Hi, survey crews, farm contractors and rescue teams keep asking us for one drone that can carry liquid in the morning and a camera or drop release in the afternoon. Please design it: a mid-size, battery-electric, multi-purpose octocopter that comes with its own tank. We'd build about 100 a year. It has to lift 9.5 kg of payload and stay within 25 kg at take-off, because the paperwork changes above that. At full weight it should hover for at least 8 minutes and land with a fifth of the battery left. If one motor quits, it must still come down under control.

In the air it can be up to 2.2 m across, tip to tip. For the van, one person packs it down without tools, and it then stands on its own gear within 700 x 1100 mm and 600 mm high. The battery also has to be changed without tools. Our customers' payloads bolt on with four M5 screws on a 130 mm square and plug into an M12 A-coded 5-pole socket. They take about 100 W at battery voltage, and they need 300 mm of height under the mounting face. The tank should hold at least 3 litres, have a G1/4 outlet and be opened by the pilot from the ground.

It will be put down on wet grass and catch its own spray, and people will lean on it, so allow for a 100 N push down on the end of an arm. We have a general machine shop with sheet cutting, welding and 3D printing, and regular suppliers for castings, forgings, mouldings, extrusions, composites, rubber, electronics and surface finishing.

# The design

## What 25 kg asks of eight rotors

With 9.5 kg of payload, 15.5 kg is left for the craft with its battery. The tank is itself a payload, and comes off for any other. The load cases are:

- **Hover:** 25 × 9.81 / 4 = 61 N at each of four rotor stations.
- **Full thrust:** I plan for 140 N a station, 2.3 times hover.
- **Hand on an arm's end:** 100 N down.
- **Firm landing:** I take 3 g on four legs, 25 × 9.81 × 3 / 4 = 184 N each.

## Getting the span down, then folding it

| Choice | Taken | Weighed | Why it loses |
|---|---|---|---|
| Rotors | Four coaxial pairs | Eight in a ring | At 2.2 m span with 65 mm between tips, a ring sweeps 1.98 m² and pairs 2.40 m². The ring also needs eight arms to fold. |
| Arm fold | Sideways | Down, or up | The rotor axis is 464 from the hinge pin and the arm only 410 above ground. Folded up, it passes 600 high. |
| Propeller | Folding blades | One piece | Near a corner of the folded craft, a 784 mm propeller sticks over 150 mm out of the van space, whichever way it is turned. |
| Flight lock | Screwed sleeve on a cone | Spring pin alone | A 4.97 pin in a 5.3 hole, 19 from the hinge, lets the rotor wander 0.33 × 464 / 19 = 8 mm. |
| Tubes | 7075 aluminium | Carbon | Carbon saves about 80 g an arm, but it corrodes the aluminium it touches when wet. |

I stop at 784 mm propellers on a 1,200 mm motor diagonal. That makes 1,984 mm over the tips, with 65 mm between neighbours.

All four arms fold anticlockwise. Two swing 92° across nose and tail, then two swing 122° along the sides. This takes two kinds of fork and socket, but the pods stay within the width of the feet.

## An arm that folds by hand and flies stiff

The arm tube is 30 × 26. At the end of the socket's spigot, full thrust gives 140 N × 361 mm = 51 N·m, or 44 MPa on 1,155 mm³.

The socket's tongue turns between two ears on an upright 8 mm shoulder screw. In flight an M33 × 2 sleeve runs onto a 5° cone shared by ears and tongue, which centres the arm and takes up play. The cone's middle is 32 from the pin, so 100 N sideways at the pod puts 100 × 464 / 32 = 1.45 kN on it. Six turns free the joint. A sprung pin is the second catch, and it also holds the arm folded.

Each fork sits between two frame plates 45 apart. Full thrust puts 140 × 518 / 48 = 1.5 kN into each plate, and two 4 mm dowels per plate place the fork.

## Turning 31-inch propellers without gears

| At each motor | Needs | Has |
|---|---|---|
| Hover | 1.25 N·m at 2,330 rpm | 1.6 N·m rated |
| Peak speed | 3,600 rpm | 100 rpm/V × 44.4 V = 4,440 unloaded |
| Partner failed | about 2.5 N·m | 3.0 N·m peak |

A flat outrunner therefore drives each propeller directly. Its hollow 15 mm shaft runs in two 6902 bearings, clamped so that they take thrust both ways. Air enters at the pod's seams, passes the speed controller and the stator, and leaves under the bell's rim.

Each blade turns on a 10 mm post, in brass bushes. I estimate 1,560 N of pull at 3,600 rpm. The eye has 119 mm² beside its hole, so the mean is 13 MPa and the hole's edge perhaps 50 with the bending from lift. Moist glass-filled nylon breaks near 100. This needs a spin test.

## Eight minutes from one pack

Hover takes 2.9 kW. Twelve cells in series and two in parallel hold 444 Wh, and 80% of that lasts 7.3 minutes. Three in parallel hold 666 Wh and last 11.

The pack's anti-spark plug is also the isolator. Current passes a 200 A fuse and the power board to one outlet per arm.

## Standing over the payload

Four M5 spacers under the lower plate form the mounting face, 338 above ground. They are 45 long, because the leg brackets hang 40 below the plate, between the screws, and would stop a payload with a flat top. At 1 g sideways each spacer takes 93 / 4 × 45 / 2 = 520 N·mm, or 82 MPa at the root of its aluminium stud. Whoever changes a payload must hold each spacer with an 8 mm spanner, or it may turn loose in the fork along with the screw.

Legs of 16 × 13 tube lean out to skids 561 apart. A firm landing bends a leg with 184 N × 217 mm = 40 N·m at its bracket, or 176 MPa. The lower plate is 4 thick because it takes the legs' moment; the upper is 2.5.

The tank hangs from two rails on the payload screws. It sits 30 behind centre, so that its cap lies clear behind the frame plates and is reached from above. When full, that moves the balance back by 3.8 × 30 / 19.9 = 6 mm.

## How the main pieces are made at 100 craft a year

| Pieces | Material | Process and what it asks |
|---|---|---|
| Frame plates, controller shelf | 7075-T6 | Routed sheet; rounded inside corners (the shelf's are still drawn sharp) |
| Arm tubes, legs, skids | 7075-T6 | Sawn; arm tubes and legs also drilled |
| Forks, sockets, lock sleeves | 7075-T6 | Turned, forks and sockets also milled; sleeve hard anodised against galling |
| Hub yokes; hub plates | 7075-T6 | Milled from above; laser cut with clearance holes only |
| Pod, motor plates, stator base, bell, leg brackets | 6061-T6 | Turned or milled; bearing seats bored in one chucking |
| Tank rails | 6061-T6 | Sawn flat bar, drilled |
| Motor shaft | 420 stainless | Turned, hardened, ground |
| Blades, 1,600 a year | PA6-GF30 | Injection moulded; gradual changes of thickness, draft, reamed eye |
| Canopy | PC-ABS | Injection moulded; 1° draft, wells for its grommets |
| Covers, tees, mounts, battery tray | PA12 | Powder printed; no tooling |
| Tank; neck and drain boss | HDPE | Rotation moulded; turned and spin welded |
| Feet | EPDM | Pressed |

The main bought parts are stators and magnets, bearings, speed controllers, pack, avionics, connectors, index plungers, hinge screws and bushes, and the servo ball valve.

## Wires through a moving elbow

Each arm carries two supply pairs and two signal pairs. They pass a 17 mm way with the plug fitted, then bend round an acetal roller on the hinge pin. Rubber grommets hold the bundle at both ends. A spiral between them gives and takes back the length that a fold draws, about 32 mm by estimate.

The compass sits on a rear leg, away from the main current. The payload socket has 44 V at 3 A behind its own fuse, a control line and CAN.

## Building it and opening it again

1. Build and test each arm complete with pod and harness.
2. Bolt forks and leg brackets to the lower plate, screw in the payload spacers with threadlocker, fit the legs and skids, then the power board, which partly covers the brackets' screws.
3. Pin the arms in, plug them up, fit avionics and covers, and close the upper plate.
4. Fit tray and pack, and test without propellers.
5. Hang the tank, screw on the balanced propellers, then plug the pack in and snap the canopy on.

To change the battery, pull the canopy off its four ball studs, pull the plug and open two straps.

## Check against the brief

- **9.5 kg payload within 25 kg:** to be tested. With the dry tank on, the pieces come to 15.7 kg and the wiring to about 0.4, together 16.1. A 9.5 kg payload takes the place of the tank with its rails and valve, 0.8 kg, so the estimate is 16.1 − 0.8 + 9.5 = 24.8 kg. That leaves only 0.2 kg, so the first craft must be weighed.
- **Hover 8 minutes:** 11 by calculation; to be tested.
- **One motor out:** to be tested. Half of a station's peak is 70 N against 61 needed, and the partner runs above its rated torque, so the pilot must land at once.
- **Span 2.2 m:** met, 1.98 m.
- **Folded 700 × 1100 × 600:** met, about 590 × 960 × 519, without tools and by one person, arm by arm. The nose and tail arms must go first.
- **Battery without tools:** met.
- **Payload interface:** met for the screws (four M5 on 130 square), the M12 socket and the power (133 W). The spacers hold the face 5 below the leg brackets, so a flat top fits too; between the legs it may be 155 wide.
- **300 mm under the face:** met, 383 − 45 = 338.
- **Tank:** met, about 3.8 litres, G1/4, servo valve. The valve ends 150 above ground.
- **100 N on an arm:** met in the tube, at 31 MPa by the spigot's end and about 3 × 100 × 398 / 1,155 = 103 at the edge of the tube screw's hole, against a yield near 500. The hinge takes 100 N × 464 mm = 46 N·m, and 65 upward at full thrust; the stress in its ears is still to be worked out, and the joint proof loaded both ways. The push tips with 100 × 0.16 = 16 N·m, against about 40 from the craft's weight.
- **Spray and wet grass:** to be tested. The bearings are sealed, but varnish for the power board, on all but its contacts, isn't specified yet, and the frame is only shielded. The nose cover is 114 wide, because 86 would leave about 10 mm open at each side. The tail cover has wings that reach in to the forks; without them 18 would stay open. The canopy's skirts are 116 long, because 76 would leave 17 beside each fork. Slits of up to 4 mm remain there, and the arm hinges are unsealed. Most outside screws are plain blackened steel, which rusts; they must become stainless, like those of the tank and lower legs, or be coated. Inside the canopy's rim 104 − 92 = 12 mm stays open downward at the nose and 110 − 101 = 9 at the tail, so spray can rise to the pack and its plug; if they get wet, lips on the upper plate must narrow both gaps. The craft must be hosed down, propellers off, the plug checked for water, and then the power board's heat measured over a full hover at 25 kg.
- **100 a year:** every process suits it, though the canopy's mould is a large outlay for 100 parts; not costed.

Still open are the single pack and main fuse, which all eight motors share, and a 240 A peak that the 200 A fuse must ride through for seconds. If either fails, 25 kg falls, so the handbook must forbid flight over people. The fuse's time-current curve has yet to be set against that peak, and the buyer has yet to say whether rescue teams can work under such a ban. Two packs don't fit the brief: with one string of cells each they last 7.3 minutes, and with two each they weigh 2.8 × 4 / 3 = 3.7 kg, which turns 24.8 kg into 25.7.

design.py (build123d, millimetres) builds the pieces and their assembly, and ends with product, the parts list, where each made piece names the folder of its shop programs. Its other words: bodies: what moves as one, the first standing still; joins: how the copies of a body hold; joints: a tree, each at 0 in the pose drawn; stops: copies that meet at the end of a range; cables: drawn only; order: each copy with the way it comes from, and how far; show: about six seconds of the product at work; carries: the load of its use; yearly: how many are made in a year; spec: the ratings, loads, sizes and flows of such a product; drives: what moves each axis; tools: tool points with their payload; balances: it walks, flies, swims or balances. Part 1 of 4:

FILE: design.py
"""Medium multi-purpose coaxial octocopter: four folding arms, eight direct-drive rotors, tank and skids. The nose points to -y."""
import functools
import math

from build123d import *


UP = (Align.CENTER, Align.CENTER, Align.MIN)
DOWN = (Align.CENTER, Align.CENTER, Align.MAX)
LEAD_IN = 0.5
PITCH = {2: 0.4, 3: 0.5, 4: 0.7, 5: 0.8}
CORE = {3: 2.5, 4: 3.3, 5: 4.2}
CLEAR = {2: 2.4, 3: 3.4, 4: 4.5, 5: 5.5}
SUNK_HEAD = 2.24  # ISO 10642: head over thread diameter

# Layout
ARM_Z, ROTOR_R, HINGE_R = 410, 600, 156
ARM_ANGLES = (45, 135, 225, 315)
ARM_NAMES = ("rear left", "rear right", "front right", "front left")
UPPER_POSE, LOWER_POSES = -60.5, (-59, -61.5, -59, -61.5)

# Centre frame
PLATE_T, FRAME_GAP = 2.5, 45
LOWER_T = 4  # the lower plate takes the legs' moment in a landing, and is shut against spray
PLATE_SIDE, PLATE_NOSE, PLATE_TAIL, PLATE_CORNER_R = 86, -92, 101, 6
FLOOR_Z = ARM_Z - FRAME_GAP / 2
BELLY_Z = FLOOR_Z - LOWER_T
DECK_Z = ARM_Z + FRAME_GAP / 2 + PLATE_T
UPPER_WINDOWS = [(0, 0, 56, 56), (52, 0, 22, 34), (-52, 0, 22, 34), (0, 52, 46, 20)]  # over the controller, the radios and the board's headers
WINDOW_R = 8
COVER_T, NOSE_COVER_W, TAIL_COVER_W, NOSE_COVER_Y, TAIL_COVER_Y = 2.5, 114, 86, -86, 96.5
WING_R, WING_END = 98.4, 38.5  # the tail cover's wings, seen along the rear arms, shut the gaps to the forks
TAB_X, TAB_W, TAB_PLAY = 30, 12, 0.25
TABS = (TAB_X, -TAB_X)
GROMMET_Y, LEG_GROMMET, GROMMET_HOLE, GROMMET_BORE, GROMMET_LIP, NUT_HOLE = 89.7, (76, 39.5), 8, 5, 1.5, 4.2
STANDOFF_AF, STANDOFF_STUD = 7, 10
PAYLOAD_SPAN = 130  # payload face: four M5 on a square, on a spacer under each fork
PAYLOAD_SPACER_L, PAYLOAD_SPACER_AF, PAYLOAD_STUD = 45, 8, 12  # they reach below the leg brackets, so that a flat top fits
FACE_Z = BELLY_Z - PAYLOAD_SPACER_L

# Hinge fork, from the lug under the arm; the pin stands upright beside the harness, and each arm folds sideways, anticlockwise.
# Two arms fold along the sides and two across nose and tail: all four then lie within the skids' track, and the weight stays in the middle.
FORK_IN, FORK_OUT, FORK_W, BARREL_D = 60 - HINGE_R, 104 - HINGE_R, 38, 36
FORK_SCREW_X, FORK_SCREW_Y, FORK_TAP = (68 - HINGE_R, 96 - HINGE_R), 13.5, 9.5
DOWEL_X, DOWEL_D, DOWEL_L, DOWEL_HOLE = 82 - HINGE_R, 4, 10, 4.1  # two dowels into each plate place the fork and take its shear
FORK_WINDOW_X, FORK_WINDOW_L, FORK_WINDOW_W, FORK_WINDOW_R = 76 - HINGE_R, 20, 16, 5
CABLE_WAY, CABLE_MOUTH, FORK_WIDE_BORE, FORK_WIDE_END = 17, 1.5, 25, -45  # the harness passes with its XT60 plug on
END_FOLD, SIDE_FOLD, FOLD_OVER, SPREAD_OVER = 92, 122, 2, 1  # the stops lie beyond the latch holes
FOLDS = (END_FOLD, SIDE_FOLD, END_FOLD, SIDE_FOLD)
PIN_X, PIN_Y, PIN_D, PIN_L, PIN_WASHER_T, KNUCKLE_R = -20, 15, 8, 40, 2.5, 9
WEB_T, HEAD_FRONT, HEAD_H, HEAD_FLAT, HEAD_CHAMFER, JAW_GAP, JAW_FILLET = 7, 6.5, 39.8, 3, 3, 26.2, 1
HEAD_SIDE, PAYLOAD_X, DOWEL_SINK = PIN_Y + KNUCKLE_R, PAYLOAD_SPAN / math.sqrt(2) - HINGE_R, DOWEL_L - PLATE_T
RELIEF_TIGHT, RELIEF_BORE, RELIEF_L = 0.4, 10, 12  # split grommets grip the harness, 11 across, in the fork and at the pod

# Hinge socket and arm tube
COLLAR_X, COLLAR_L, TONGUE_H, LAND_H = 17.5, 37, 24, 26.1
HARNESS_SLOT, SLOT_FLOOR, ROLLER_D, ROLLER_L, ROLLER_BORE = 13, -10.5, 17, 12.6, 8.2  # the harness lies between the tongue's cheeks, and folds round a roller on the pin
SPIGOT_D, SPIGOT_L = 25.7, 46  # room for epoxy in a tube of 26
BUSH_OD, BUSH_L, BUSH_FLANGE_D, BUSH_FLANGE_T = 10, 5.5, 15, 1
TUBE_D, TUBE_WALL = 30, 2
TUBE_SCREW_X, TUBE_SCREW_HOLE, TUBE_SCREW_HEAD = 46.5, 3.1, 5.5  # a screw's tip at each end places and clocks socket, tube and pod to each other
TUBE_GAP = 1  # both sawn ends stand clear of their shoulders
SLEEVE_BORE, SLEEVE_L, SLEEVE_SEAT, SLEEVE_SEAT_L = 20, 54, 22, 30

# Flight lock: the barrel's end is a sleeve that is screwed along the socket onto a cone, of which ears and tongue each form a part; it squeezes the ears onto the tongue's lands
LOCK_X, LOCK_D, LOCK_L = 7.5, 40, 24  # a little stouter and longer than the barrel, to hold cone and thread
LOCK_THREAD, LOCK_PITCH, LOCK_CHAMFER, LOCK_CONE_L, LOCK_RELIEF = 33, 2, 1.3, 10.5, 4  # M33 x 2
EAR_TIP, LAND_X, CONE_ANGLE = 17, 6, 5  # the tongue's cone starts a little sooner than the ears', so that these bear first
CONE_SLOPE = math.tan(math.radians(CONE_ANGLE))
LOCK_TRAVEL = TUBE_SCREW_X - TUBE_SCREW_HEAD / 2 - LOCK_X - LOCK_L  # undone, it stops on the tube screw's head, still on its thread

# Latch: an index plunger in the fork's lower ear, whose knob is the lug under the arm; it is the second catch in flight, and holds the arm folded
LATCH_R, LATCH_ANGLE, KNOB_D, KNOB_H = 19, -6, 21, 13.5
LATCH_PIN_D, LATCH_LIFT, LATCH_THREAD, LATCH_PITCH, LATCH_THREAD_L, LATCH_AF, LATCH_GUIDE = 5, 5, 8, 0.75, 7, 10, 8
LATCH_HOLE_D, LATCH_HOLE_L = 5.3, 6  # the pin drops in freely, and bears nothing while the sleeve is tight

# Pod, from the rotor axis
POD_D, POD_BORE, POD_H = 86, 80, 28
CLAMP_D, CLAMP_BORE, CLAMP_MOUTH, CLAMP_BACK, CLAMP_FLOOR = 39, 30.1, -103, -47, -49
EAR_X, EAR_W, EAR_H, EAR_FILLET, NECK_FILLET = -97, 54, 16, 6.5, 3.5
CLAMP_SCREW_X, CLAMP_SCREW_Y, CLAMP_SPOT_D = (-89, -71), 22, 8
POD_KEY_X = -80  # the screw that clocks the pod and keeps it on the tube
SLIT_W, SLIT_END, POD_CABLE_HOLE = 1.2, -59, 20
POD_VENT_ANGLES, POD_VENT_W, POD_VENT_H = (15, 75, 105, -15, -75, -105), 14, 2
LUG_ANGLES, POD_SCREW_Z, POD_SCREW_SINK = (45, 135, 225, 315), 10, 0.15
TUBE_START, TUBE_END = COLLAR_L + TUBE_GAP, CLAMP_FLOOR - TUBE_GAP
TUBE_L = ROTOR_R + TUBE_END - HINGE_R - TUBE_START
TUBE_HOLES = (TUBE_SCREW_X - TUBE_START, TUBE_L + POD_KEY_X - TUBE_END)

# Motor, from the face of its plate
MOTOR_PLATE_T, LUG_D, LUG_BORE, LUG_H, LUG_W = 4, 79.9, 69, 8, 14
PILOT_D, PILOT_H, THROAT_D = 27.9, 1, 25
MOTOR_PCD, MOTOR_TAP = 40, 8  # motor face: four M4 on a 40 circle
AIR_SLOT_R, AIR_SLOT_W, AIR_SLOT_ARC, AIR_HOLE_D, AIR_HOLE_ANGLES = 33, 10, 40, 9, (69, 111, 249, 291)
PLATE_VENT_ARC = 39  # four openings under those of the stator base
BEARING_BORE, BEARING_OD, BEARING_W, BEARING_RACE = 15, 28, 7, 19.2  # 6902
SPACER_L = 6
LOWER_BEARING_Z = PILOT_H
UPPER_BEARING_Z = LOWER_BEARING_Z + BEARING_W + SPACER_L
BEARING_TOP = UPPER_BEARING_Z + BEARING_W
SHAFT_END_Z, SHAFT_SPACER_BORE = LOWER_BEARING_Z + 0.3, BEARING_BORE + 0.1  # the shaft ends short, so that the retainer clamps both inner rings
BASE_FOOT_D, BASE_HUB_D, BASE_H, BASE_VENT_R, BASE_VENT_W, BASE_VENT_ARC = 56, 33, 22.2, 20.25, 6.5, 44
STATOR_D, STATOR_BORE, STATOR_Z, STACK, SLOTS, GLUE_PLAY = 79, 52, 6, 13, 24, 0.08
COIL_IN, COIL_OUT, COIL_W, COIL_END = 29.5, 37.5, 6.6, 3
YOKE_BORE, YOKE_Z, MAGNETS, MAGNET_T, MAGNET_W = 83.4, 0.7, 28, 1.7, 7.5
MOTOR_H, RIM_D, RIM_Z, RIM_EDGE = 32, 91, 24, 1
BELL_ROOM_D, BELL_HUB_D, BELL_NOSE_D, BELL_HUB_Z, BELL_SKIN = 79, 31, 18.6, 23.2, 1.5
VANES, VANE_T, VANE_FILLET, VENTS, VENT_W, VENT_Z, VENT_IN = 6, 2, 3.5, 24, 5, 26.5, 36
SHAFT_PRESS_D, SHAFT_HEAD_D, SHAFT_HEAD_SEAT, SHAFT_HEAD_T, SHAFT_BORE, SHAFT_BORE_Z = 15.04, 17.9, 18, 2, 9, 11
PROP_PCD, PROP_BORE, PROP_SPIGOT_D, PROP_SPIGOT_H = 23, 12, 11.95, 3  # propeller face: four M3 on a 23 circle
RETAINER_D, RETAINER_T = 18.6, 4
ESC_W, ESC_L, ESC_H, ESC_SCREW_Y, ESC_EAR_W, ESC_EAR_T = 28, 52, 9, 31, 9, 2
ESC_FOOT_D, ESC_FOOT_H = 7, 3  # the motor's cooling air passes between controller and plate
ESC_PLUG_W, ESC_PLUG_H, ESC_PLUG_L, ESC_PLUG_NOSE, ESC_POLES = 14, 5.4, 9, 6, 8
MOTOR_Z = POD_H / 2 + MOTOR_PLATE_T

# Propeller hub, from the top of the bell
HUB_L, HUB_W, HUB_FLOOR, HUB_PLATE_T = 98, 24, 5, 2.5
HUB_BLOCK_L, HUB_BLOCK_R, HUB_HOLE_X, HUB_HOLE_D = 48, 3, 16.5, 8
BLADE_PIVOT, POST_D, POST_LEAD_IN = 38, 9.95, 0.4
EYE_BORE, EYE_D, EYE_L, EYE_FLANGE_D, EYE_FLANGE_T, EYE_LEAD_IN = 10, 12.04, 3.8, 16, 1, 0.3  # a brass bush is pressed into each side of a blade's eye
WAVE_BORE, WAVE_T, WAVE_H = 10.2, 0.25, 0.7

# Blade, 31 x 10.5 inch: radius, leading edge, trailing edge, thickness, pitch angle, share of aerofoil in the section
BLADE_ROWS = [(38, 14, 14, 6, 0, 0), (45, 13, 13, 6, 0, 0), (53, 12, 12, 6, 0, 0), (62, 12, 12, 6, 4, 0.2), (73, 12, 15, 5.9, 12, 0.5),
              (87, 13, 21, 5.8, 18, 0.8), (104, 15, 28, 5.1, 20, 1), (126, 16, 33, 4.6, 18, 1), (153, 17, 35, 4.4, 15.5, 1),
              (186, 17, 34, 4.3, 13, 1), (224, 17, 31, 4, 11, 1), (264, 16, 26, 3.7, 9, 1), (302, 15, 21, 3.3, 8, 1),
              (334, 13, 16, 2.9, 7.5, 1), (358, 12, 12, 2.6, 7, 1), (374, 11, 10, 2.4, 6.5, 1), (385, 9, 8, 2.2, 6.5, 1), (392, 6, 5, 2, 6, 1)]
BLADE_CAMBER = 0.035
ROOT_D, ROOT_T, ROOT_HOLE, ROOT_EDGE, ROOT_DRAFT, ROOT_PLAY = 30, 8, 12, 2, 2, 0.5  # eye and neck are stout, and flare into each other, for filled nylon
ROOT_GROOVE_R, ROOT_GROOVE_W, GATE_FLAT = 10.5, 3.6, 0.2  # a round groove in each face cores the eye, and the gate is cut off at a flat on its back
BLADE_Z = HUB_FLOOR + EYE_FLANGE_T + ROOT_T / 2
HUB_H = BLADE_Z + ROOT_T / 2 + EYE_FLANGE_T + WAVE_H
STOW_SWINGS, STOW_TOE = (8, 0, 8, 0), 3  # stowed, a pair of blades points back along its arm with the tips drawn together; at nose and tail a little outward, past the tank
BLADE_FOLD = 98.8  # the neck meets the corner of the hub's block

# Canopy, from the deck: y, half width and height of the roof, of the ridge beside its scoop, height of the shoulder
CANOPY_ROWS = [(-115, 70, 31, 83, 29, 27), (-92, 62, 51, 80, 47, 40), (-69, 52, 66, 78, 55, 42), (-46, 46, 73, 75, 60, 42),
               (-23, 44, 78, 73, 63, 41), (0, 43, 81, 70, 66, 40), (23, 43, 82, 68, 68, 38), (46, 44, 82, 66, 69, 37),
               (69, 46, 81, 64, 70, 35), (92, 49, 79, 62, 70, 33), (115, 52, 75, 61, 68, 31)]
CANOPY_PLAN = [(0, -106), (62, -92), (90, -62), (90, 58), (85, 86), (52, 105), (0, 112)]
CANOPY_WALL, CANOPY_CROWN, CANOPY_SCOOP, CANOPY_RIM, SKIRT_L, SKIRT_DROP = 2, 1.5, 0.08, -2, 116, 57
CANOPY_DRAFT = 1
CANOPY_SLOPE = math.tan(math.radians(CANOPY_DRAFT))
WELL_X, WELL_Y, WELL_D = 81, 58, 11.5  # a grommet in each well snaps over a ball stud of the battery tray
WELL_Z, WELL_BOSS_D, WELL_FLOOR, WELL_HOLE, STUD_D, STUD_BALL = 33.5, 15, 2, 8, 4, 5.4  # the ball squeezes the grommet's waist by a third as it passes

# Landing gear
LEG_TOP_X, LEG_TOP_Y, LEG_TILT, LEG_SPLAY = 63, 20, 30.5, 12
LEG_D, LEG_WALL, LEG_BORE, LEG_SINK, LEG_SHORT = 16, 1.5, 16.1, 9, 9
SKID_D, SKID_WALL, SKID_L = 12, 2, 520
FOOT_D, FOOT_L, FOOT_EDGE, FOOT_FLOOR = 28, 32, 4, 6
BRACKET_T, BRACKET_L, BRACKET_FLANGE, BRACKET_FLANGE_T, BRACKET_FILLET = 22, 36, 22, 6, 8.5
BRACKET_WALL, BRACKET_NOTCH_W, BRACKET_NOTCH_Z, BRACKET_NOTCH_R, BRACKET_SLIT_Z = 3, 16, -14, 6.5, -13
BRACKET_PINCH_Y, BRACKET_PINCH_Z, BRACKET_SCREW_X, BRACKET_SCREW_Y = 13, -30, 17, 22
TEE_SLEEVE_D, TEE_SLEEVE_L, TEE_SOCKET_D, TEE_SOCKET_L, TEE_PLAY = 20, 46, 24, 44, 0.2
TEE_EAR_T, TEE_EAR_W, TEE_EAR_H, TEE_SCREW_Y, TEE_SCREW_Z, TEE_SLIT = 11, 42, 30, 16, 18, 1.5
LEG_BOLT_Z, LEG_BOLT_SEAT = 35, 23  # a bolt through tee and leg
MOUNT_D, MOUNT_L, MOUNT_WEB, MOUNT_REACH, MOUNT_PAD_W, MOUNT_PAD_T, MOUNT_TURN, AERIAL_AT, COMPASS_AT = 19, 20, 3, 26, 12, 2, 35, 135, 200  # behind the rear legs
SKID_Z = FOOT_D / 2
LEG_DROP = (BELLY_Z - SKID_Z) / math.cos(math.radians(LEG_TILT))
LEG_SPAN = LEG_DROP / math.cos(math.radians(LEG_SPLAY))
LEG_L = round(LEG_SPAN - LEG_SINK - LEG_SHORT)
TEE_Y = LEG_TOP_Y + LEG_DROP * math.tan(math.radians(LEG_SPLAY))
LEG_BOLT_AT = LEG_SPAN - LEG_SINK - LEG_BOLT_Z

# Tank, from the middle of its top
TANK_Y, TANK_W, TANK_L, TANK_H, TANK_BULGE, TANK_EDGE, TANK_WALL = 30, 104, 312, 131, 7, 13, 3
BAND_L, BAND_PROUD, BAND_TOP, BAND_RAMP = 124, 5, -17, 7
TANK_BOTTOM = -TANK_H - BAND_PROUD
NECK_Y, NECK_D, NECK_H, NECK_PITCH, NECK_MOUTH, NECK_CHAMFER = 115, 42, 20, 3, 30, 2
NECK_HOLE, NECK_PLAY, NECK_FLANGE_D, NECK_FLANGE_T = 38, 0.2, 50, 3
DRAIN_Y, DRAIN_HOLE, DRAIN_D, DRAIN_H = 30, 18, 26, 12
DRAIN_THREAD, DRAIN_PITCH, DRAIN_CORE, DRAIN_TAP = 13.157, 1.337, 11.8, 11  # G1/4 port
INSERT_X, INSERT_HOLE, INSERT_HEAD_T = 26, 7, 1  # the tank hangs on four M5, two in each rail
CAP_D, CAP_TOP, CAP_SKIRT, CAP_RELIEF, CAP_VENT_D, FLUTES, FLUTE_D, FLUTE_DEEP, FLUTE_L = 51, 3, 5, 6.5, 1.5, 12, 8, 1.5, 15
SEAL_BORE, SEAL_CORD, SEAL_GAP, SEAL_RECESS = 32, 2.5, 2, 1.8  # the ring lies in the cap and bears on the neck's face inside the thread's root
SEAL_TIGHT = 0.7  # the recess grips the ring's outside, so that the ring stays in the cap when this is off
SEAL_SEAT = SEAL_BORE + 2 * SEAL_CORD - SEAL_TIGHT
CAP_H = CAP_TOP + SEAL_GAP + NECK_H - NECK_FLANGE_T  # the skirt stops on the flange when the seal is squeezed by a fifth
RAIL_L, RAIL_W, RAIL_T = 144, 16, 6
TANK_Z = FACE_Z - RAIL_T - INSERT_HEAD_T
LOCK_WASHER_D, LOCK_WASHER_BORE, LOCK_WASHER_T = 9, 5.4, 2.2  # a wedge-locking pair under each rail screw
VALVE_L, VALVE_AF, VALVE_THREAD_L, VALVE_BORE, VALVE_BALL, VALVE_STEM, VALVE_H, VALVE_HANDLE = 42, 20, 9, 8, 11.2, 5, 51, 24
ACTUATOR_W, ACTUATOR_L, ACTUATOR_Z, ACTUATOR_TOP = 36, 46, 14, 44

# Supply and avionics
CELL_PITCH, PACK_ROWS, PACK_WRAP, PACK_L, PACK_Y, PACK_EDGE = 21.6, (7, 6, 5), 1, 150, 11, 3  # three nested rows of 21700 cells, two cells long, with bus bars and insulators
PACK_R = CELL_PITCH / 2 + PACK_WRAP
PACK_W, PACK_H = (PACK_ROWS[0] - 1) * CELL_PITCH + 2 * PACK_R, (len(PACK_ROWS) - 1) * CELL_PITCH * math.sin(math.pi / 3) + 2 * PACK_R
MONITOR_W, MONITOR_L, MONITOR_H, MONITOR_Y = 76, 50, 9, 47  # the pack's protection board lies on top, behind the straps
EXIT_W, EXIT_L, EXIT_H, EXIT_X, EXIT_Z = 26, 19, 18, -42, 37  # its leads leave from a box on its front end
TRAY_FLOOR, TRAY_WALL, TRAY_LIP, TRAY_PLAY, TRAY_SCREW, TRAY_RELIEF_D = 3, 2, 9, 1, (72, 38), 9
TRAY_WINDOW, TRAY_WINDOW_X, TRAY_CORNER_R, TOWER_D, TOWER_FOOT = (30, 56), 32.5, 6, 8, 12
GRIP_PAD_W, GRIP_PAD_T = 56, 1
PACK_Z = TRAY_FLOOR + GRIP_PAD_T
STRAP_W, STRAP_T, STRAP_Y, STRAP_UNDER = 20, 1.2, 21, 1.5
GNSS_Y, GNSS_Z, GNSS_W, GNSS_L, GNSS_H, PEDESTAL_W, PEDESTAL_L = 97.5, 64, 25, 18, 9, 20, 13
AERIAL_W, AERIAL_L, AERIAL_T, COMPASS_W, COMPASS_L, COMPASS_T = 10, 70, 3, 16, 22, 7
RADIO_X, RADIO_W, RADIO_L, RADIO_H = 64, 20, 34, 14
BUTTON_X, BUTTON_Z, BUTTON_D, BUTTON_DEPTH, BUTTON_TRAVEL = 22, 8, 12, 23, 1.5
PORT_X, PORT_Z, PORT_D, PORT_AF, PORT_FLANGE, PORT_DEPTH, PORT_NUT_T = -30, 6, 16, 18, 3, 13, 3  # payload port: M12 A-coded socket, IEC 61076-2-101, in an M16 x 1.5 body
PORT_THREAD, PORT_THREAD_L, PORT_PLUG_D, PORT_PLUG_L, PORT_PLUG_REACH = 12, 7, 14, 18, 14

# Power board, in its own frame, whose +y points to the craft's nose: the pack plugs in there, under the canopy and away from the filler
BOARD_T, BOARD_HALF, BOARD_DIAGONAL, BOARD_END, BOARD_WAIST, BOARD_FLARE, BOARD_HOLE_R, BOARD_POST_H = 2, 47, 46, 83, 50, 31, 37, 10
MAIN_X, MAIN_Y, MAIN_W, MAIN_T, MAIN_H, MAIN_PLUG_H, MAIN_PLAY = -22, 74.5, 26, 12.6, 38, 22, 0.5  # the socket stands up through the deck, which steadies it
MAIN_POLES, MAIN_PIN_D, MAIN_PIN_HOLE, MAIN_SIGNALS, MAIN_SIGNAL_HOLE = 12.5, 6, 6.2, 9.2, 1
MAIN_POSTS = [(-40, 78), (-3, 78)]
FUSE_POLES, FUSE_W, FUSE_TAB_T, FUSE_BODY_L, FUSE_BODY_H, FUSE_WINDOW = 30, 12, 1, 16, 8, (22, 44)  # MIDI fuse, ISO 8820-5, bolted across two terminals
OUTLET_R, OUTLET_L, OUTLET_W, OUTLET_H, OUTLET_POLES, OUTLET_PLUG_L = 13, 17, 15.5, 8.2, 7.2, 15
OUTLET_PIN_R, OUTLET_PIN_HOLE = OUTLET_R + 2, 2.7
TERMINAL_X, TERMINAL_Y, TERMINAL_W, TERMINAL_H, TERMINAL_TAP, TERMINAL_PINS, TERMINAL_PITCH, TERMINAL_PIN_HOLE = 13, 38, 13, 8, 6.5, 5, 2.54, 1.5
FUSE_Y = TERMINAL_Y + FUSE_POLES / 2
HEADER_Y, HEADER_X, HEADER_W, HEADER_T, HEADER_H = -46, 14, 10.8, 4.3, 7
SMALL_HEADER_X, SMALL_HEADER_W = 3.7, 5.8  # the 12 V outlets have two poles, so that no 5 V plug goes in
CAN_HEADER, CAN_HEADER_W = (-14, 56), 8.3
PAYLOAD_HEADER, PAYLOAD_HEADER_W, PAYLOAD_HEADER_T, PAYLOAD_HEADER_H, PAYLOAD_POLES, PAYLOAD_PIN_HOLE = (38, 13), 7.9, 8.5, 16.5, 3.96, 1.7
SHELF_POST_H, SHELF_T, SHELF_W, SHELF_ARM_W = 12, 1.5, 46, 10
FC_W, FC_H, PAD_W, PAD_T, PAD_AT = 44, 15, 10, 3, 15
BOARD_Z = FLOOR_Z + BOARD_POST_H
SHELF_Z = BOARD_Z + BOARD_T + SHELF_POST_H
FC_Z = SHELF_Z + SHELF_T + PAD_T
BOARD = Location((0, 0, BOARD_Z), (0, 0, 180))

# Nose camera
CAMERA_Y, CAMERA_Z, CAMERA_W, CAMERA_L, LENS_D, LENS_L, CHEEK_T = -24, -2, 22, 20, 15, 9, 3


def polar(radius, angle):
    return radius * math.cos(math.radians(angle)), radius * math.sin(math.radians(angle))


def section(*points):
    """Half the section of a turned piece, as (radius, z)."""
    with BuildSketch(Plane.XZ) as half:
        with BuildLine():
            Polyline(*points, close=True)
        make_face()
    return half.sketch


def corners(sketch, *points):
    """The vertices of a sketch that lie nearest to these points."""
    return [sketch.vertices().sort_by_distance((x, y, 0))[0] for x, y in points]


def tapped(size, depth):
    """A blind tapped hole that runs down from z = 0, with three pitches of core hole under its thread."""
    with BuildPart() as hole:
        Cylinder(size / 2, depth, align=DOWN)
        Cylinder(CORE[size] / 2, depth + 3 * PITCH[size], align=DOWN)
    return hole.part


def on_plate(holes):
    """Where the holes of all four forks lie in a frame plate."""
    return [tuple((Rot(0, 0, a) * Pos(HINGE_R + x, y)).position)[:2] for a in ARM_ANGLES for x, y in holes]


def from_board(x, y):
    """Where a point of the power board lies in a frame plate."""
    return tuple((BOARD * Pos(x, y)).position)[:2]


FORK_HOLES = [(x, s * FORK_SCREW_Y) for x in FORK_SCREW_X for s in (1, -1)]
FORK_DOWELS = [(DOWEL_X, s * FORK_SCREW_Y) for s in (1, -1)]
FRAME_HOLES, DOWEL_HOLES, PAYLOAD_HOLES = on_plate(FORK_HOLES), on_plate(FORK_DOWELS), on_plate([(PAYLOAD_X, 0)])
STANDOFF_HOLES = [(i * (LEG_TOP_X + BRACKET_SCREW_X), j * BRACKET_SCREW_Y) for i in (1, -1) for j in (1, -1)]
BRACKET_HOLES = [(i * (LEG_TOP_X - BRACKET_SCREW_X), j * BRACKET_SCREW_Y) for i in (1, -1) for j in (1, -1)]
LEG_GROMMETS = [(i * LEG_GROMMET[0], LEG_GROMMET[1]) for i in (1, -1)]
RAIL_SCREW_X = RAIL_Y = PAYLOAD_SPAN / 2  # a key reaches these screws beside the tank
INSERT_HOLES = [(i * INSERT_X, j * RAIL_Y - TANK_Y) for i in (1, -1) for j in (1, -1)]
BOARD_HOLES = [polar(BOARD_HOLE_R, a) for a in range(0, 360, 90)]
POST_HOLES = [from_board(*at) for at in BOARD_HOLES + MAIN_POSTS]
TERMINAL_PLACES = [(TERMINAL_X, TERMINAL_Y + along) for along in (FUSE_POLES, 0)]  # before and behind the fuse
TRAY_HOLES = [(i * TRAY_SCREW[0], j * TRAY_SCREW[1]) for i in (1, -1) for j in (1, -1)]
WELLS = [(i * WELL_X, j * WELL_Y) for i in (1, -1) for j in (1, -1)]
MOTOR_HOLES = [polar(MOTOR_PCD / 2, a) for a in LUG_ANGLES]
PROP_HOLES = [polar(PROP_PCD / 2, a) for a in LUG_ANGLES]
CLAMP_HOLES = [(x, s * CLAMP_SCREW_Y) for x in CLAMP_SCREW_X for s in (1, -1)]


# Centre frame

def plate_blank():
    """What both frame plates share: the outline, the forks' screws and dowels, and the covers' slots."""
    reach = (HINGE_R + FORK_OUT) * math.sqrt(2)
    half = [(reach + PLATE_NOSE, PLATE_NOSE), (PLATE_SIDE, PLATE_SIDE - reach), (PLATE_SIDE, reach - PLATE_SIDE), (reach - PLATE_TAIL, PLATE_TAIL)]
    with BuildSketch() as blank:
        Polygon(*half, *[(-x, y) for x, y in reversed(half)], align=None)
        fillet(blank.vertices(), PLATE_CORNER_R)
        for holes, diameter in ((FRAME_HOLES + STANDOFF_HOLES, CLEAR[4]), (DOWEL_HOLES, DOWEL_HOLE)):
            with Locations(*holes):
                Circle(diameter / 2, mode=Mode.SUBTRACT)
        with Locations(*[(x, y) for x in TABS for y in (NOSE_COVER_Y, TAIL_COVER_Y)]):
            SlotCenterToCenter(TAB_W, COVER_T + 2 * TAB_PLAY, mode=Mode.SUBTRACT)
    return blank.sketch


def make_lower_plate():
    with BuildPart() as plate:
        extrude(plate_blank(), amount=LOWER_T)
        for holes, diameter in ((BRACKET_HOLES, CLEAR[4]), (POST_HOLES, CLEAR[3]), (PAYLOAD_HOLES, CLEAR[5]), (LEG_GROMMETS, GROMMET_HOLE)):
            with Locations(*holes):
                Hole(diameter / 2)
        with Locations(*[Location((x, y, 0), (180, 0, 0)) for x, y in FRAME_HOLES]):  # the heads lie flush with the plate's underside
            CounterSinkHole(CLEAR[4] / 2, SUNK_HEAD * 4 / 2, LOWER_T, 90)
    return plate.part


def make_upper_plate():
    with BuildPart() as plate:
        extrude(plate_blank(), amount=PLATE_T)
        with BuildSketch():
            for x, y, width, length in UPPER_WINDOWS:
                with Locations((x, y)):
                    RectangleRounded(width, length, WINDOW_R)
            with Locations(from_board(TERMINAL_X, FUSE_Y)):
                RectangleRounded(*FUSE_WINDOW, WINDOW_R)
            with Locations(from_board(MAIN_X, MAIN_Y)):
                RectangleRounded(MAIN_W + 2 * MAIN_PLAY, MAIN_T + 2 * MAIN_PLAY, 3 + MAIN_PLAY)
        extrude(amount=PLATE_T, mode=Mode.SUBTRACT)
        for holes, diameter in ((TRAY_HOLES, NUT_HOLE), ([(0, GROMMET_Y)], GROMMET_HOLE)):
            with Locations(*holes):
                Hole(diameter / 2)
    return plate.part


def cover_panel(width):
    """A panel that stands between the frame plates, with tabs into both."""
    with BuildSketch(Plane.XZ) as panel:
        RectangleRounded(width, FRAME_GAP - 2 * TAB_PLAY, 2)
        with Locations(*[(x, 0) for x in TABS]):
            RectangleRounded(TAB_W, FRAME_GAP + 2 * (PLATE_T - TAB_PLAY), 1)
    return panel.sketch


def make_nose_cover():
    with BuildPart() as cover:
        extrude(cover_panel(NOSE_COVER_W), amount=COVER_T / 2, both=True)
        with BuildSketch(Plane.YZ):  # the camera's cheeks
            with Locations((CAMERA_Y, CAMERA_Z)):
                Circle(CAMERA_W / 2 - 2)
            with Locations((-COVER_T / 2, CAMERA_Z)):
                Rectangle(COVER_T / 2, CAMERA_W + 8)
            with Locations((CAMERA_Y / 2, CAMERA_Z)):
                Rectangle(-CAMERA_Y, CAMERA_W - 4)
        extrude(amount=CAMERA_W / 2 + CHEEK_T, both=True)
        with Locations((0, -COVER_T / 2 - CAMERA_L, CAMERA_Z)):
            Box(CAMERA_W, 2 * CAMERA_L, CAMERA_W + 10, mode=Mode.SUBTRACT)
        with Locations(Plane.YZ):
            with Locations((CAMERA_Y, CAMERA_Z)):
                Hole(CLEAR[2] / 2)
        with Locations(Plane.XZ):  # the camera's leads pass a grommet
            with Locations((0, CAMERA_Z)):
                Hole(GROMMET_HOLE / 2)
    return cover.part


def make_tail_cover():
    wing_start = FORK_W / 2 + 2 * TAB_PLAY
    with BuildPart() as cover:
        extrude(cover_panel(TAIL_COVER_W), amount=COVER_T / 2, both=True)
        with Locations(*[Pos(0, -TAIL_COVER_Y, 0) * Rot(0, 0, a) * Pos(WING_R, s * (wing_start + WING_END) / 2, 0) for a, s in ((45, 1), (135, -1))]):
            Box(COVER_T, WING_END - wing_start, FRAME_GAP - 2 * TAB_PLAY)
        with BuildSketch(Plane.XZ):  # the arming switch and the payload port
            with Locations((BUTTON_X, BUTTON_Z)):
                Circle(BUTTON_D / 2 + TAB_PLAY)
            with Locations((PORT_X, PORT_Z)):
                Circle(PORT_D / 2 + TAB_PLAY)
        extrude(amount=COVER_T, both=True, mode=Mode.SUBTRACT)
    return cover.part


def canopy_plan(inset):
    right, left = CANOPY_PLAN, [(-x, y) for x, y in CANOPY_PLAN]
    with BuildSketch() as plan:
        with BuildLine():
            ThreePointArc(left[1], right[0], right[1])
            Polyline(*right[1:-1])
            ThreePointArc(right[-2], right[-1], left[-2])
            Polyline(*left[1:-1])
        make_face()
        if inset:
            offset(amount=-inset, kind=Kind.INTERSECTION)
    return plan.sketch


def canopy_section(row, inset):
    """Crowned roof, a hollow scoop down to the ridge, and a flat facet from there to the shoulder."""
    y, roof_x, roof_z, ridge_x, ridge_z, shoulder_z = row
    side = CANOPY_PLAN[2][0]
    roof = Vector(roof_x - 0.4 * inset, roof_z - 1.2 * inset)
    ridge = Vector(ridge_x - 0.4 * inset, ridge_z - 1.2 * inset)
    hollow = (roof + ridge) / 2 + Vector(ridge.Y - roof.Y, roof.X - ridge.X) * CANOPY_SCOOP
    eave = Vector(side + 2, shoulder_z + 2 * (shoulder_z - ridge_z) / (side - ridge_x) - 1.8 * inset)
    foot = Vector(eave.X, -SKIRT_DROP - 5 - inset)
    with BuildSketch(Plane.XZ.offset(-y)) as cut:
        with BuildLine():
            ThreePointArc((-roof.X, roof.Y), (0, roof.Y + CANOPY_CROWN), roof)
            ThreePointArc(roof, hollow, ridge)
            Polyline(ridge, eave, foot, *[(-p.X, p.Y) for p in (foot, eave, ridge)])
            ThreePointArc(*[(-p.X, p.Y) for p in (ridge, hollow, roof)])
        make_face()
    return cut.sketch


@functools.cache
def canopy_body(inset):
    with BuildPart() as body:
        loft([canopy_section(row, inset) for row in CANOPY_ROWS])
        loft([Pos(0, 0, z) * canopy_plan(inset + z * CANOPY_SLOPE) for z in (-80, 100)], mode=Mode.INTERSECT)
    return body.part


def canopy_wells():
    """The four wells for the grommets, from above."""
    with BuildPart() as wells:
        with Locations(*[(x, y, WELL_Z + WELL_FLOOR) for x, y in WELLS]):
            Cone(WELL_D / 2, WELL_D / 2 + WELL_Z * CANOPY_SLOPE, WELL_Z, align=UP)
            Cylinder(WELL_HOLE / 2, WELL_FLOOR, align=DOWN)
    return wells.part


def make_canopy():
    with BuildPart() as fittings:
        with BuildSketch(Plane.XY.offset(WELL_Z)):  # each well's boss runs into the side wall
            for x, y in WELLS:
                SlotCenterPoint((x + math.copysign(WELL_BOSS_D, x), y), (x, y), WELL_BOSS_D)
        extrude(amount=WELL_Z, taper=-CANOPY_DRAFT)
        add(canopy_body(CANOPY_WALL / 2), mode=Mode.INTERSECT)
    with BuildPart() as canopy:
        add(canopy_body(0))
        add(canopy_body(CANOPY_WALL), mode=Mode.SUBTRACT)
        add(fittings.part)
        with BuildSketch(Plane.YZ):  # the rim clears the arms; a skirt hangs down between them on each side
            with Locations((0, CANOPY_RIM - 50)):
                Rectangle(300, 100)
            with BuildSketch(mode=Mode.SUBTRACT) as skirt:
                Trapezoid(SKIRT_L, SKIRT_DROP, 90 - CANOPY_DRAFT, rotation=180, align=(Align.CENTER, Align.MIN))
                fillet(skirt.vertices().group_by(Axis.Y)[0], 4)
        extrude(amount=100, both=True, mode=Mode.SUBTRACT)
        add(canopy_wells(), mode=Mode.SUBTRACT)
    return canopy.part


# Folding joint

def reamed(diameter, depth):
    """A blind reamed hole that runs down from z = 0, with its drilled hole a little deeper."""
    with BuildPart() as hole:
        Cylinder(diameter / 2, depth, align=DOWN)
        Cylinder(diameter / 2 - 0.1, depth + 1, align=DOWN)
        Cone(diameter / 2, diameter / 2 + 0.3, 0.3, align=DOWN)
    return hole.part


def web_x(fold):
    """The web between the ears, whose edge the tongue's flank meets just past the folded place."""
    return PIN_X - KNUCKLE_R * math.tan(math.radians(fold + FOLD_OVER) / 2)


def tongue_back(fold):
    """The back of the cheeks, whose corners meet the web just past the spread place."""
    corner, over = PIN_Y + math.sqrt(BARREL_D ** 2 - HARNESS_SLOT ** 2) / 2, math.radians(SPREAD_OVER)
    return PIN_X + (web_x(fold) - PIN_X + corner * math.sin(over)) / math.cos(over)


def latch_hole(fold):
    """The place in the tongue that lies over the plunger at this angle of the arm."""
    x, y = polar(LATCH_R, LATCH_ANGLE - fold)
    return PIN_X + x, PIN_Y + y


def cone_r(run):
    """The lock's cone, this far from its root."""
    return BARREL_D / 2 - run * CONE_SLOPE


def head_section():
    """The fork's head from its end: the barrel, with a flat shoulder on the pin's side."""
    radius, top = BARREL_D / 2, HEAD_H / 2
    y, z = polar(radius, math.degrees(math.atan2(top, HEAD_FLAT) + math.acos(radius / math.hypot(top, HEAD_FLAT))))
    half = [(y, z), (HEAD_FLAT, top), (HEAD_SIDE - HEAD_CHAMFER, top), (HEAD_SIDE, top - HEAD_CHAMFER)]
    with BuildSketch(Plane.YZ.offset(HEAD_FRONT)) as end:
        Circle(radius)
        Polygon(*[(y, -z) for y, z in half], *reversed(half), align=None)
    return end.sketch


def rounded_plan(back, front, corner):
    """The head or the tongue from above, with its corner on the pin's side rounded at this end."""
    with BuildSketch() as plan:
        with Locations((back, HEAD_SIDE)):
            Rectangle(front - back, 2 * HEAD_SIDE, align=(Align.MIN, Align.MAX))
        fillet(corners(plan, (corner, HEAD_SIDE)), KNUCKLE_R)
    return plan.sketch


def hinge_fork(fold):
    jaw, c, web = JAW_GAP / 2, LEAD_IN, web_x(fold)
    back = web - WEB_T
    with BuildPart() as fork:
        extrude(head_section(), amount=HEAD_FRONT - back, dir=(-1, 0, 0))
        extrude(rounded_plan(back, HEAD_FRONT, HEAD_FRONT), amount=HEAD_H, both=True, mode=Mode.INTERSECT)
        with Locations(Plane.YZ.offset(HEAD_FRONT)):
            Cone(cone_r(0), cone_r(EAR_TIP - HEAD_FRONT), EAR_TIP - HEAD_FRONT, align=UP)
        with BuildSketch(Plane.YZ.offset(FORK_OUT)):
            Circle(BARREL_D / 2)
        extrude(amount=back - FORK_OUT)
        with Locations(((FORK_IN + FORK_OUT) / 2, 0, 0)):
            Box(FORK_OUT - FORK_IN, FORK_W, FRAME_GAP)
        with BuildSketch(Plane.XZ) as gap:  # room for the tongue between the ears
            half = [(web, jaw), (EAR_TIP - c, jaw), (EAR_TIP, jaw + c)]
            Polygon(*[(x, -z) for x, z in half], *reversed(half), align=None)
            fillet(gap.vertices().group_by(Axis.X)[0], JAW_FILLET)
        extrude(amount=FORK_W, both=True, mode=Mode.SUBTRACT)
        with Locations(Plane.YZ.offset(web)):
            CounterSinkHole(CABLE_WAY / 2, CABLE_WAY / 2 + CABLE_MOUTH, web - FORK_IN, 90)
        with BuildSketch(Plane.YZ.offset(FORK_WIDE_END)):
            Circle(FORK_WIDE_BORE / 2)
        extrude(amount=FORK_IN, mode=Mode.SUBTRACT)
        for plane in (Plane.XY, Plane.XZ):
            with BuildSketch(plane):
                with Locations((FORK_WINDOW_X, 0)):
                    RectangleRounded(FORK_WINDOW_L, FORK_WINDOW_W, FORK_WINDOW_R)
            extrude(amount=FRAME_GAP, both=True, mode=Mode.SUBTRACT)
        for holes, hole in ((FORK_HOLES, tapped(4, FORK_TAP)), (FORK_DOWELS, reamed(DOWEL_D, DOWEL_SINK))):
            with Locations(*[Rot(turn, 0, 0) * Pos(x, y, FRAME_GAP / 2) for turn in (0, 180) for x, y in holes]):
                add(hole, mode=Mode.SUBTRACT)
        for at, size in (((PAYLOAD_X, 0), 5), (latch_hole(0), LATCH_THREAD)):  # tapped from below
            with Locations(at):
                Cylinder(size / 2, FRAME_GAP, align=DOWN, mode=Mode.SUBTRACT)
        with Locations((PIN_X, PIN_Y, HEAD_H / 2)):
            CounterSinkHole(PIN_D / 2, PIN_D / 2 + c, HEAD_H, 90)
    return fork.part


def make_hinge_fork():
    return hinge_fork(END_FOLD)


def make_side_hinge_fork():
    return hinge_fork(SIDE_FOLD)


def tongue_section():
    """The socket's tongue from its end: the barrel between two flats, and the knuckle beside it."""
    with BuildSketch(Plane.YZ.offset(LAND_X)) as end:
        Circle(BARREL_D / 2)
        Rectangle(BARREL_D, TONGUE_H, mode=Mode.INTERSECT)
        Rectangle(HEAD_SIDE, TONGUE_H, align=(Align.MIN, Align.CENTER))
    return end.sketch


def hinge_socket(fold):
    back, end, c = tongue_back(fold), COLLAR_L + SPIGOT_L, LEAD_IN
    with BuildPart() as socket:
        with Locations(Plane.YZ.offset(LAND_X)):  # the lock's cone, between the two lands
            Cone(cone_r(0), cone_r(COLLAR_X - LAND_X), COLLAR_X - LAND_X, align=UP)
        extrude(tongue_section(), amount=LAND_X - back, dir=(-1, 0, 0))
        extrude(rounded_plan(back, COLLAR_X, back), amount=LAND_H / 2, both=True, mode=Mode.INTERSECT)
        for start, stop, diameter, edge in ((COLLAR_X, COLLAR_L, LOCK_THREAD, LOCK_CHAMFER), (COLLAR_L, end, SPIGOT_D, c)):
            with BuildSketch(Plane.YZ.offset(start)):
                Circle(diameter / 2)
            extrude(amount=stop - start)
            chamfer(socket.edges().group_by(Axis.X)[-1], edge)
        with BuildSketch(Plane.XZ) as slot:
            with Locations((SLOT_FLOOR, 0)):
                Rectangle(SLOT_FLOOR - back, HARNESS_SLOT, align=(Align.MAX, Align.CENTER))
            fillet(slot.vertices().group_by(Axis.X)[-1], JAW_FILLET)
        extrude(amount=BARREL_D, both=True, mode=Mode.SUBTRACT)
        with Locations(Plane.YZ.offset(end)):
            CounterSinkHole(CABLE_WAY / 2, CABLE_WAY / 2 + CABLE_MOUTH, end - SLOT_FLOOR + CABLE_MOUTH, 90)
        with Locations(*[Location((PIN_X, PIN_Y, s * TONGUE_H / 2), (90 - 90 * s, 0, 0)) for s in (1, -1)]):
            CounterSinkHole(BUSH_OD / 2, BUSH_OD / 2 + c, TONGUE_H / 2, 90)
        with Locations(*[Location((*latch_hole(at), -TONGUE_H / 2), (180, 0, 0)) for at in (0, fold)]):
            add(reamed(LATCH_HOLE_D, LATCH_HOLE_L), mode=Mode.SUBTRACT)
        with Locations((TUBE_SCREW_X, 0, 0)):
            Cylinder(3 / 2, TUBE_D, align=UP, mode=Mode.SUBTRACT)
    return socket.part


def make_hinge_socket():
    return hinge_socket(END_FOLD)


def make_side_hinge_socket():
    return hinge_socket(SIDE_FOLD)


def make_lock_sleeve():
    """Its mouth is at z = 0; the outside is knurled."""
    mouth, outside, c = LOCK_X - HEAD_FRONT, LOCK_D / 2, LEAD_IN
    throat, thread_start = cone_r(mouth + LOCK_CONE_L), LOCK_CONE_L + LOCK_RELIEF
    with BuildPart() as sleeve:
        revolve(section((cone_r(mouth + c) + c, 0), (outside - c, 0), (outside, c), (outside, LOCK_L - c), (outside - c, LOCK_L), (LOCK_THREAD / 2, LOCK_L),
                        (LOCK_THREAD / 2, thread_start), (throat, thread_start - throat + LOCK_THREAD / 2), (throat, LOCK_CONE_L), (cone_r(mouth + c), c)))
    return sleeve.part


def make_harness_roller():
    with BuildPart() as roller:
        Cylinder(ROLLER_D / 2, ROLLER_L)
        Hole(ROLLER_BORE / 2)
        chamfer(roller.edges().filter_by(GeomType.CIRCLE), LEAD_IN)
    return roller.part


def make_latch_body():
    """The threaded body of the index plunger; its hexagon seats on z = 0."""
    with BuildPart() as body:
        add(hexagon(LATCH_AF, 3, LATCH_PIN_D))
        with Locations((0, 0, -LATCH_THREAD_L)):
            Cylinder(LATCH_THREAD / 2, LATCH_THREAD_L + LATCH_GUIDE, align=UP)
        Hole(LATCH_PIN_D / 2 + 0.02)
    return body.part


def make_latch_pin():
    """The plunger's pin with its knob; the spring inside holds it out."""
    pin, tip, hood, waist, c = LATCH_PIN_D / 2 - 0.015, -LATCH_THREAD_L - LATCH_LIFT, LATCH_AF / 2 + 1.2, KNOB_D / 2 - 2, LEAD_IN
    with BuildPart() as plunger:
        revolve(section((0, tip), (pin - c, tip), (pin, tip + c), (pin, LATCH_GUIDE), (hood, LATCH_GUIDE), (hood, c), (waist, c), (waist, LATCH_GUIDE - 2),
                        (KNOB_D / 2, LATCH_GUIDE), (KNOB_D / 2, KNOB_H - 1), (KNOB_D / 2 - 1, KNOB_H), (0, KNOB_H)))
    return plunger.part


def tube(outside, wall, length):
    with BuildPart() as piece:
        with BuildSketch():
            Circle(outside / 2)
            Circle(outside / 2 - wall, mode=Mode.SUBTRACT)
        extrude(amount=length)
    return piece.part


def make_arm_tube():
    with BuildPart() as arm:
        add(tube(TUBE_D, TUBE_WALL, TUBE_L))
        with Locations(*[Location((0, 0, at), (0, -90, 0)) for at in TUBE_HOLES]):
            Cylinder(TUBE_SCREW_HOLE / 2, TUBE_D, align=UP, mode=Mode.SUBTRACT)
    return arm.part


def make_crush_sleeve():
    """It backs the tube under the pod's clamp, and its shoulder takes the pull of the harness from the grommet."""
    with BuildPart() as sleeve:
        add(tube(SPIGOT_D, (SPIGOT_D - SLEEVE_BORE) / 2, SLEEVE_L))
        chamfer(sleeve.edges().filter_by(GeomType.CIRCLE).group_by(Axis.Z)[-1], LEAD_IN)
        with Locations(Rot(180, 0, 0)):
            CounterSinkHole(SLEEVE_SEAT / 2, SLEEVE_SEAT / 2 + LEAD_IN, SLEEVE_SEAT_L, 90)
    return sleeve.part


def make_split_grommet(seat):
    return tube(seat + RELIEF_TIGHT, (seat + RELIEF_TIGHT - RELIEF_BORE) / 2, RELIEF_L)


# Pod and motors

def clamp_section():
    root = math.sqrt(CLAMP_D ** 2 - EAR_H ** 2) / 2
    with BuildSketch(Plane.YZ.offset(EAR_X)) as end:
        Circle(CLAMP_D / 2)
        Rectangle(EAR_W, EAR_H)
        fillet(corners(end, *[(i * root, j * EAR_H / 2) for i in (1, -1) for j in (1, -1)]), EAR_FILLET)
    return end.sketch


def pod_plan():
    """The ring and its neck, from above."""
    root = -math.sqrt(POD_D ** 2 - CLAMP_D ** 2) / 2
    with BuildSketch() as plan:
        Circle(POD_D / 2)
        Rectangle(-CLAMP_BACK, CLAMP_D, align=(Align.MAX, Align.CENTER))
        fillet(corners(plan, (root, CLAMP_D / 2), (root, -CLAMP_D / 2)), NECK_FILLET)
    return plan.sketch


def make_pod_body():
    with BuildPart() as pod:
        extrude(pod_plan(), amount=POD_H / 2, both=True)
        Hole(POD_BORE / 2)
        chamfer(pod.edges().filter_by(GeomType.CIRCLE).filter_by(lambda e: abs(e.radius - POD_BORE / 2) < 0.01), LEAD_IN)
        extrude(clamp_section(), amount=CLAMP_BACK - EAR_X, dir=(1, 0, 0))
        with BuildSketch(Plane.YZ.offset(CLAMP_MOUTH)):
            Circle(CLAMP_D / 2)
        extrude(amount=EAR_X - CLAMP_MOUTH)
        with Locations(Location((CLAMP_MOUTH, 0, 0), (0, -90, 0))):
            CounterSinkHole(CLAMP_BORE / 2, CLAMP_BORE / 2 + LEAD_IN, CLAMP_FLOOR - CLAMP_MOUTH, 90)
            Cylinder(POD_CABLE_HOLE / 2, -CLAMP_MOUTH, align=DOWN, mode=Mode.SUBTRACT)
        with Locations(((CLAMP_MOUTH + SLIT_END) / 2, 0, 0)):
            Box(SLIT_END - CLAMP_MOUTH, EAR_W, SLIT_W, mode=Mode.SUBTRACT)
        with Locations((POD_KEY_X, 0, 0)):
            Cylinder(3 / 2, CLAMP_D, align=UP, mode=Mode.SUBTRACT)
        with Locations(*CLAMP_HOLES):
            Hole(4 / 2)
            Cylinder(CLEAR[4] / 2, EAR_H, align=UP, mode=Mode.SUBTRACT)
            with Locations((0, 0, EAR_H / 2)):
                Cylinder(CLAMP_SPOT_D / 2, EAR_H, align=UP, mode=Mode.SUBTRACT)
        for side in (1, -1):
            with Locations(*[Rot(0, 0, a) * Pos(POD_BORE / 2, 0, side * POD_H / 2) for a in POD_VENT_ANGLES]):  # air inlets at the seams
                Box(12, POD_VENT_W, 2 * POD_VENT_H, mode=Mode.SUBTRACT)
            with Locations(*[Rot(0, 0, a) * Location((POD_D / 2, 0, side * POD_SCREW_Z), (0, 90, 0)) for a in LUG_ANGLES]):
                CounterSinkHole(CLEAR[3] / 2, SUNK_HEAD * 3 / 2 + POD_SCREW_SINK, 5, 90)
    return pod.part


def motor_vents(arc):
    """Four slots between the motor's screws, through which air passes inside the stator."""
    with BuildSketch() as vents:
        for a in range(0, 360, 90):
            SlotArc(Edge.make_circle(BASE_VENT_R, start_angle=a - arc / 2, end_angle=a + arc / 2), BASE_VENT_W)
    return vents.sketch

def make_motor_plate():
    under, c = -MOTOR_PLATE_T, LEAD_IN
    with BuildPart() as plate:
        revolve(section((LUG_BORE / 2, under), (LUG_D / 2, under), (LUG_D / 2, under - LUG_H + c), (LUG_D / 2 - c, under - LUG_H), (LUG_BORE / 2, under - LUG_H)))
        with PolarLocations(POD_D / 4, 4, LUG_ANGLES[0]):
            Box(POD_D / 2, LUG_W, 4 * LUG_H, mode=Mode.INTERSECT)
        revolve(section((THROAT_D / 2, under), (POD_D / 2, under), (POD_D / 2, 0), (PILOT_D / 2, 0), (PILOT_D / 2, PILOT_H), (THROAT_D / 2, PILOT_H)))
        with BuildSketch():  # air and the phase leads pass here
            add(motor_vents(PLATE_VENT_ARC))
            for a in (0, 180):
                SlotArc(Edge.make_circle(AIR_SLOT_R, start_angle=a - AIR_SLOT_ARC / 2, end_angle=a + AIR_SLOT_ARC / 2), AIR_SLOT_W)
            with Locations(*[polar(AIR_SLOT_R, a) for a in AIR_HOLE_ANGLES]):
                Circle(AIR_HOLE_D / 2)
            with Locations((0, ESC_SCREW_Y), (0, -ESC_SCREW_Y)):
                Circle(3 / 2)
        extrude(amount=under, mode=Mode.SUBTRACT)
        with Locations(*[Location((x, y, under), (180, 0, 0)) for x, y in MOTOR_HOLES]):
            CounterSinkHole(CLEAR[4] / 2, SUNK_HEAD * 4 / 2, MOTOR_PLATE_T, 90)
        with Locations(*[Rot(0, 0, a) * Location((0, 0, POD_SCREW_Z - MOTOR_Z), (0, 90, 0)) for a in LUG_ANGLES]):
            Cylinder(3 / 2, POD_D / 2, align=UP, mode=Mode.SUBTRACT)
    return plate.part


def make_stator_base():
    seat, top, c = (STATOR_BORE - GLUE_PLAY) / 2, STATOR_Z + STACK, LEAD_IN
    with BuildPart() as base:
        revolve(section((BEARING_OD / 2 + c, 0), (BASE_FOOT_D / 2, 0), (BASE_FOOT_D / 2, STATOR_Z), (seat, STATOR_Z), (seat, top - c), (seat - c, top),
                        (BASE_HUB_D / 2, top), (BASE_HUB_D / 2, BASE_H), (THROAT_D / 2, BASE_H), (THROAT_D / 2, BEARING_TOP), (BEARING_OD / 2, BEARING_TOP), (BEARING_OD / 2, c)))
        extrude(motor_vents(BASE_VENT_ARC), amount=BASE_H, dir=(0, 0, 1), mode=Mode.SUBTRACT)
        with Locations(*[Location((x, y, 0), (180, 0, 0)) for x, y in MOTOR_HOLES]):
            add(tapped(4, MOTOR_TAP), mode=Mode.SUBTRACT)
    return base.part


def make_bearing_spacer():
    return tube(PILOT_D, (PILOT_D - THROAT_D) / 2, SPACER_L)


def make_shaft_spacer():
    return tube(RETAINER_D, (RETAINER_D - SHAFT_SPACER_BORE) / 2, SPACER_L)


def vane_pocket():
    """The hollow between two of the bell's cooling vanes."""
    with BuildSketch() as pocket:
        Circle(BELL_ROOM_D / 2)
        Circle(BELL_HUB_D / 2, mode=Mode.SUBTRACT)
        with Locations((VANE_T / 2 / math.tan(math.pi / VANES), VANE_T / 2)):
            Polygon((0, 0), (RIM_D, 0), polar(RIM_D, 360 / VANES), align=None, mode=Mode.INTERSECT)
        fillet(pocket.vertices(), VANE_FILLET)
    return pocket.sketch


def make_bell():
    spigot, seat, c = (YOKE_BORE - GLUE_PLAY) / 2, MOTOR_H - SHAFT_HEAD_T, LEAD_IN
    with BuildPart() as bell:
        revolve(section((BEARING_BORE / 2, BEARING_TOP), (spigot - c, BEARING_TOP), (spigot, BEARING_TOP + c), (spigot, RIM_Z), (RIM_D / 2, RIM_Z),
                        (RIM_D / 2, MOTOR_H - RIM_EDGE), (RIM_D / 2 - RIM_EDGE, MOTOR_H), (SHAFT_HEAD_SEAT / 2, MOTOR_H), (SHAFT_HEAD_SEAT / 2, seat),
                        (BEARING_BORE / 2 + c, seat), (BEARING_BORE / 2, seat - c)))
        with BuildSketch(Plane.XY.offset(BELL_HUB_Z)):
            Circle(BELL_ROOM_D / 2)
            Circle(BELL_NOSE_D / 2, mode=Mode.SUBTRACT)
        extrude(amount=-MOTOR_H, mode=Mode.SUBTRACT)
        with BuildSketch(Plane.XY.offset(MOTOR_H - BELL_SKIN)):
            with PolarLocations(0, VANES):
                add(vane_pocket())
        extrude(amount=-MOTOR_H, mode=Mode.SUBTRACT)
        with BuildSketch(Plane.XY.offset(VENT_Z)):  # air outlets under the rim
            with PolarLocations((VENT_IN + RIM_D / 2) / 2, VENTS, 180 / VENTS):
                SlotCenterToCenter(RIM_D / 2 - VENT_IN, VENT_W)
        extrude(amount=-MOTOR_H, mode=Mode.SUBTRACT)
        with Locations(*PROP_HOLES):
            Hole(3 / 2)
    return bell.part


def make_motor_shaft():
    neck, top, c = MOTOR_H - SHAFT_HEAD_T, MOTOR_H + PROP_SPIGOT_H, LEAD_IN
    with BuildPart() as shaft:
        revolve(section((5 / 2, SHAFT_END_Z), (BEARING_BORE / 2 - c, SHAFT_END_Z), (BEARING_BORE / 2, SHAFT_END_Z + c), (BEARING_BORE / 2, BEARING_TOP),
                        (SHAFT_PRESS_D / 2, BEARING_TOP + c), (SHAFT_PRESS_D / 2, neck), (SHAFT_HEAD_D / 2, neck), (SHAFT_HEAD_D / 2, MOTOR_H),
                        (PROP_SPIGOT_D / 2, MOTOR_H), (PROP_SPIGOT_D / 2, top - c), (PROP_SPIGOT_D / 2 - c, top), (SHAFT_BORE / 2, top),
                        (SHAFT_BORE / 2, SHAFT_BORE_Z), (5 / 2, SHAFT_BORE_Z)))
    return shaft.part


def make_retainer():
    with BuildPart() as retainer:
        Cylinder(RETAINER_D / 2, RETAINER_T, align=DOWN)
        CounterSinkHole(CLEAR[5] / 2, SUNK_HEAD * 5 / 2, RETAINER_T, 90)
    return retainer.part


def make_stator():
    with BuildPart() as stator:
        with BuildSketch(Plane.XY.offset(STATOR_Z)):
            Circle(STATOR_D / 2)
            with PolarLocations(STATOR_D / 2, SLOTS, 180 / SLOTS):
                Rectangle(STATOR_D - 2 * COIL_IN + 1, 2.4, mode=Mode.SUBTRACT)
            Circle(STATOR_BORE / 2, mode=Mode.SUBTRACT)
        extrude(amount=STACK)
        with BuildSketch(Plane.XY.offset(STATOR_Z - COIL_END)):
            with PolarLocations((COIL_IN + COIL_OUT) / 2, SLOTS):
                Rectangle(COIL_OUT - COIL_IN, COIL_W)
        extrude(amount=STACK + 2 * COIL_END)
    return stator.part


def make_magnet_ring():
    with BuildPart() as ring:
        with BuildSketch(Plane.XY.offset(STATOR_Z - 0.5)):
            with PolarLocations(YOKE_BORE / 2, MAGNETS):
                Rectangle(2 * MAGNET_T, MAGNET_W)
            Circle(YOKE_BORE / 2 + 0.5, mode=Mode.INTERSECT)
        extrude(amount=STACK + 1)
        with Locations((0, 0, YOKE_Z)):
            add(tube(POD_D, (POD_D - YOKE_BORE) / 2, RIM_Z - YOKE_Z))
    return ring.part


def make_bearing_inner():
    return tube(BEARING_RACE, (BEARING_RACE - BEARING_BORE) / 2, BEARING_W)


def make_bearing_outer():
    """The outer ring, with its balls and seals."""
    bore, land, shield = BEARING_RACE / 2 + 0.05, THROAT_D / 2 - 0.5, 0.3
    with BuildPart() as ring:
        revolve(section((bore, shield), (land, shield), (land, 0), (BEARING_OD / 2, 0), (BEARING_OD / 2, BEARING_W), (land, BEARING_W), (land, BEARING_W - shield), (bore, BEARING_W - shield)))
    return ring.part
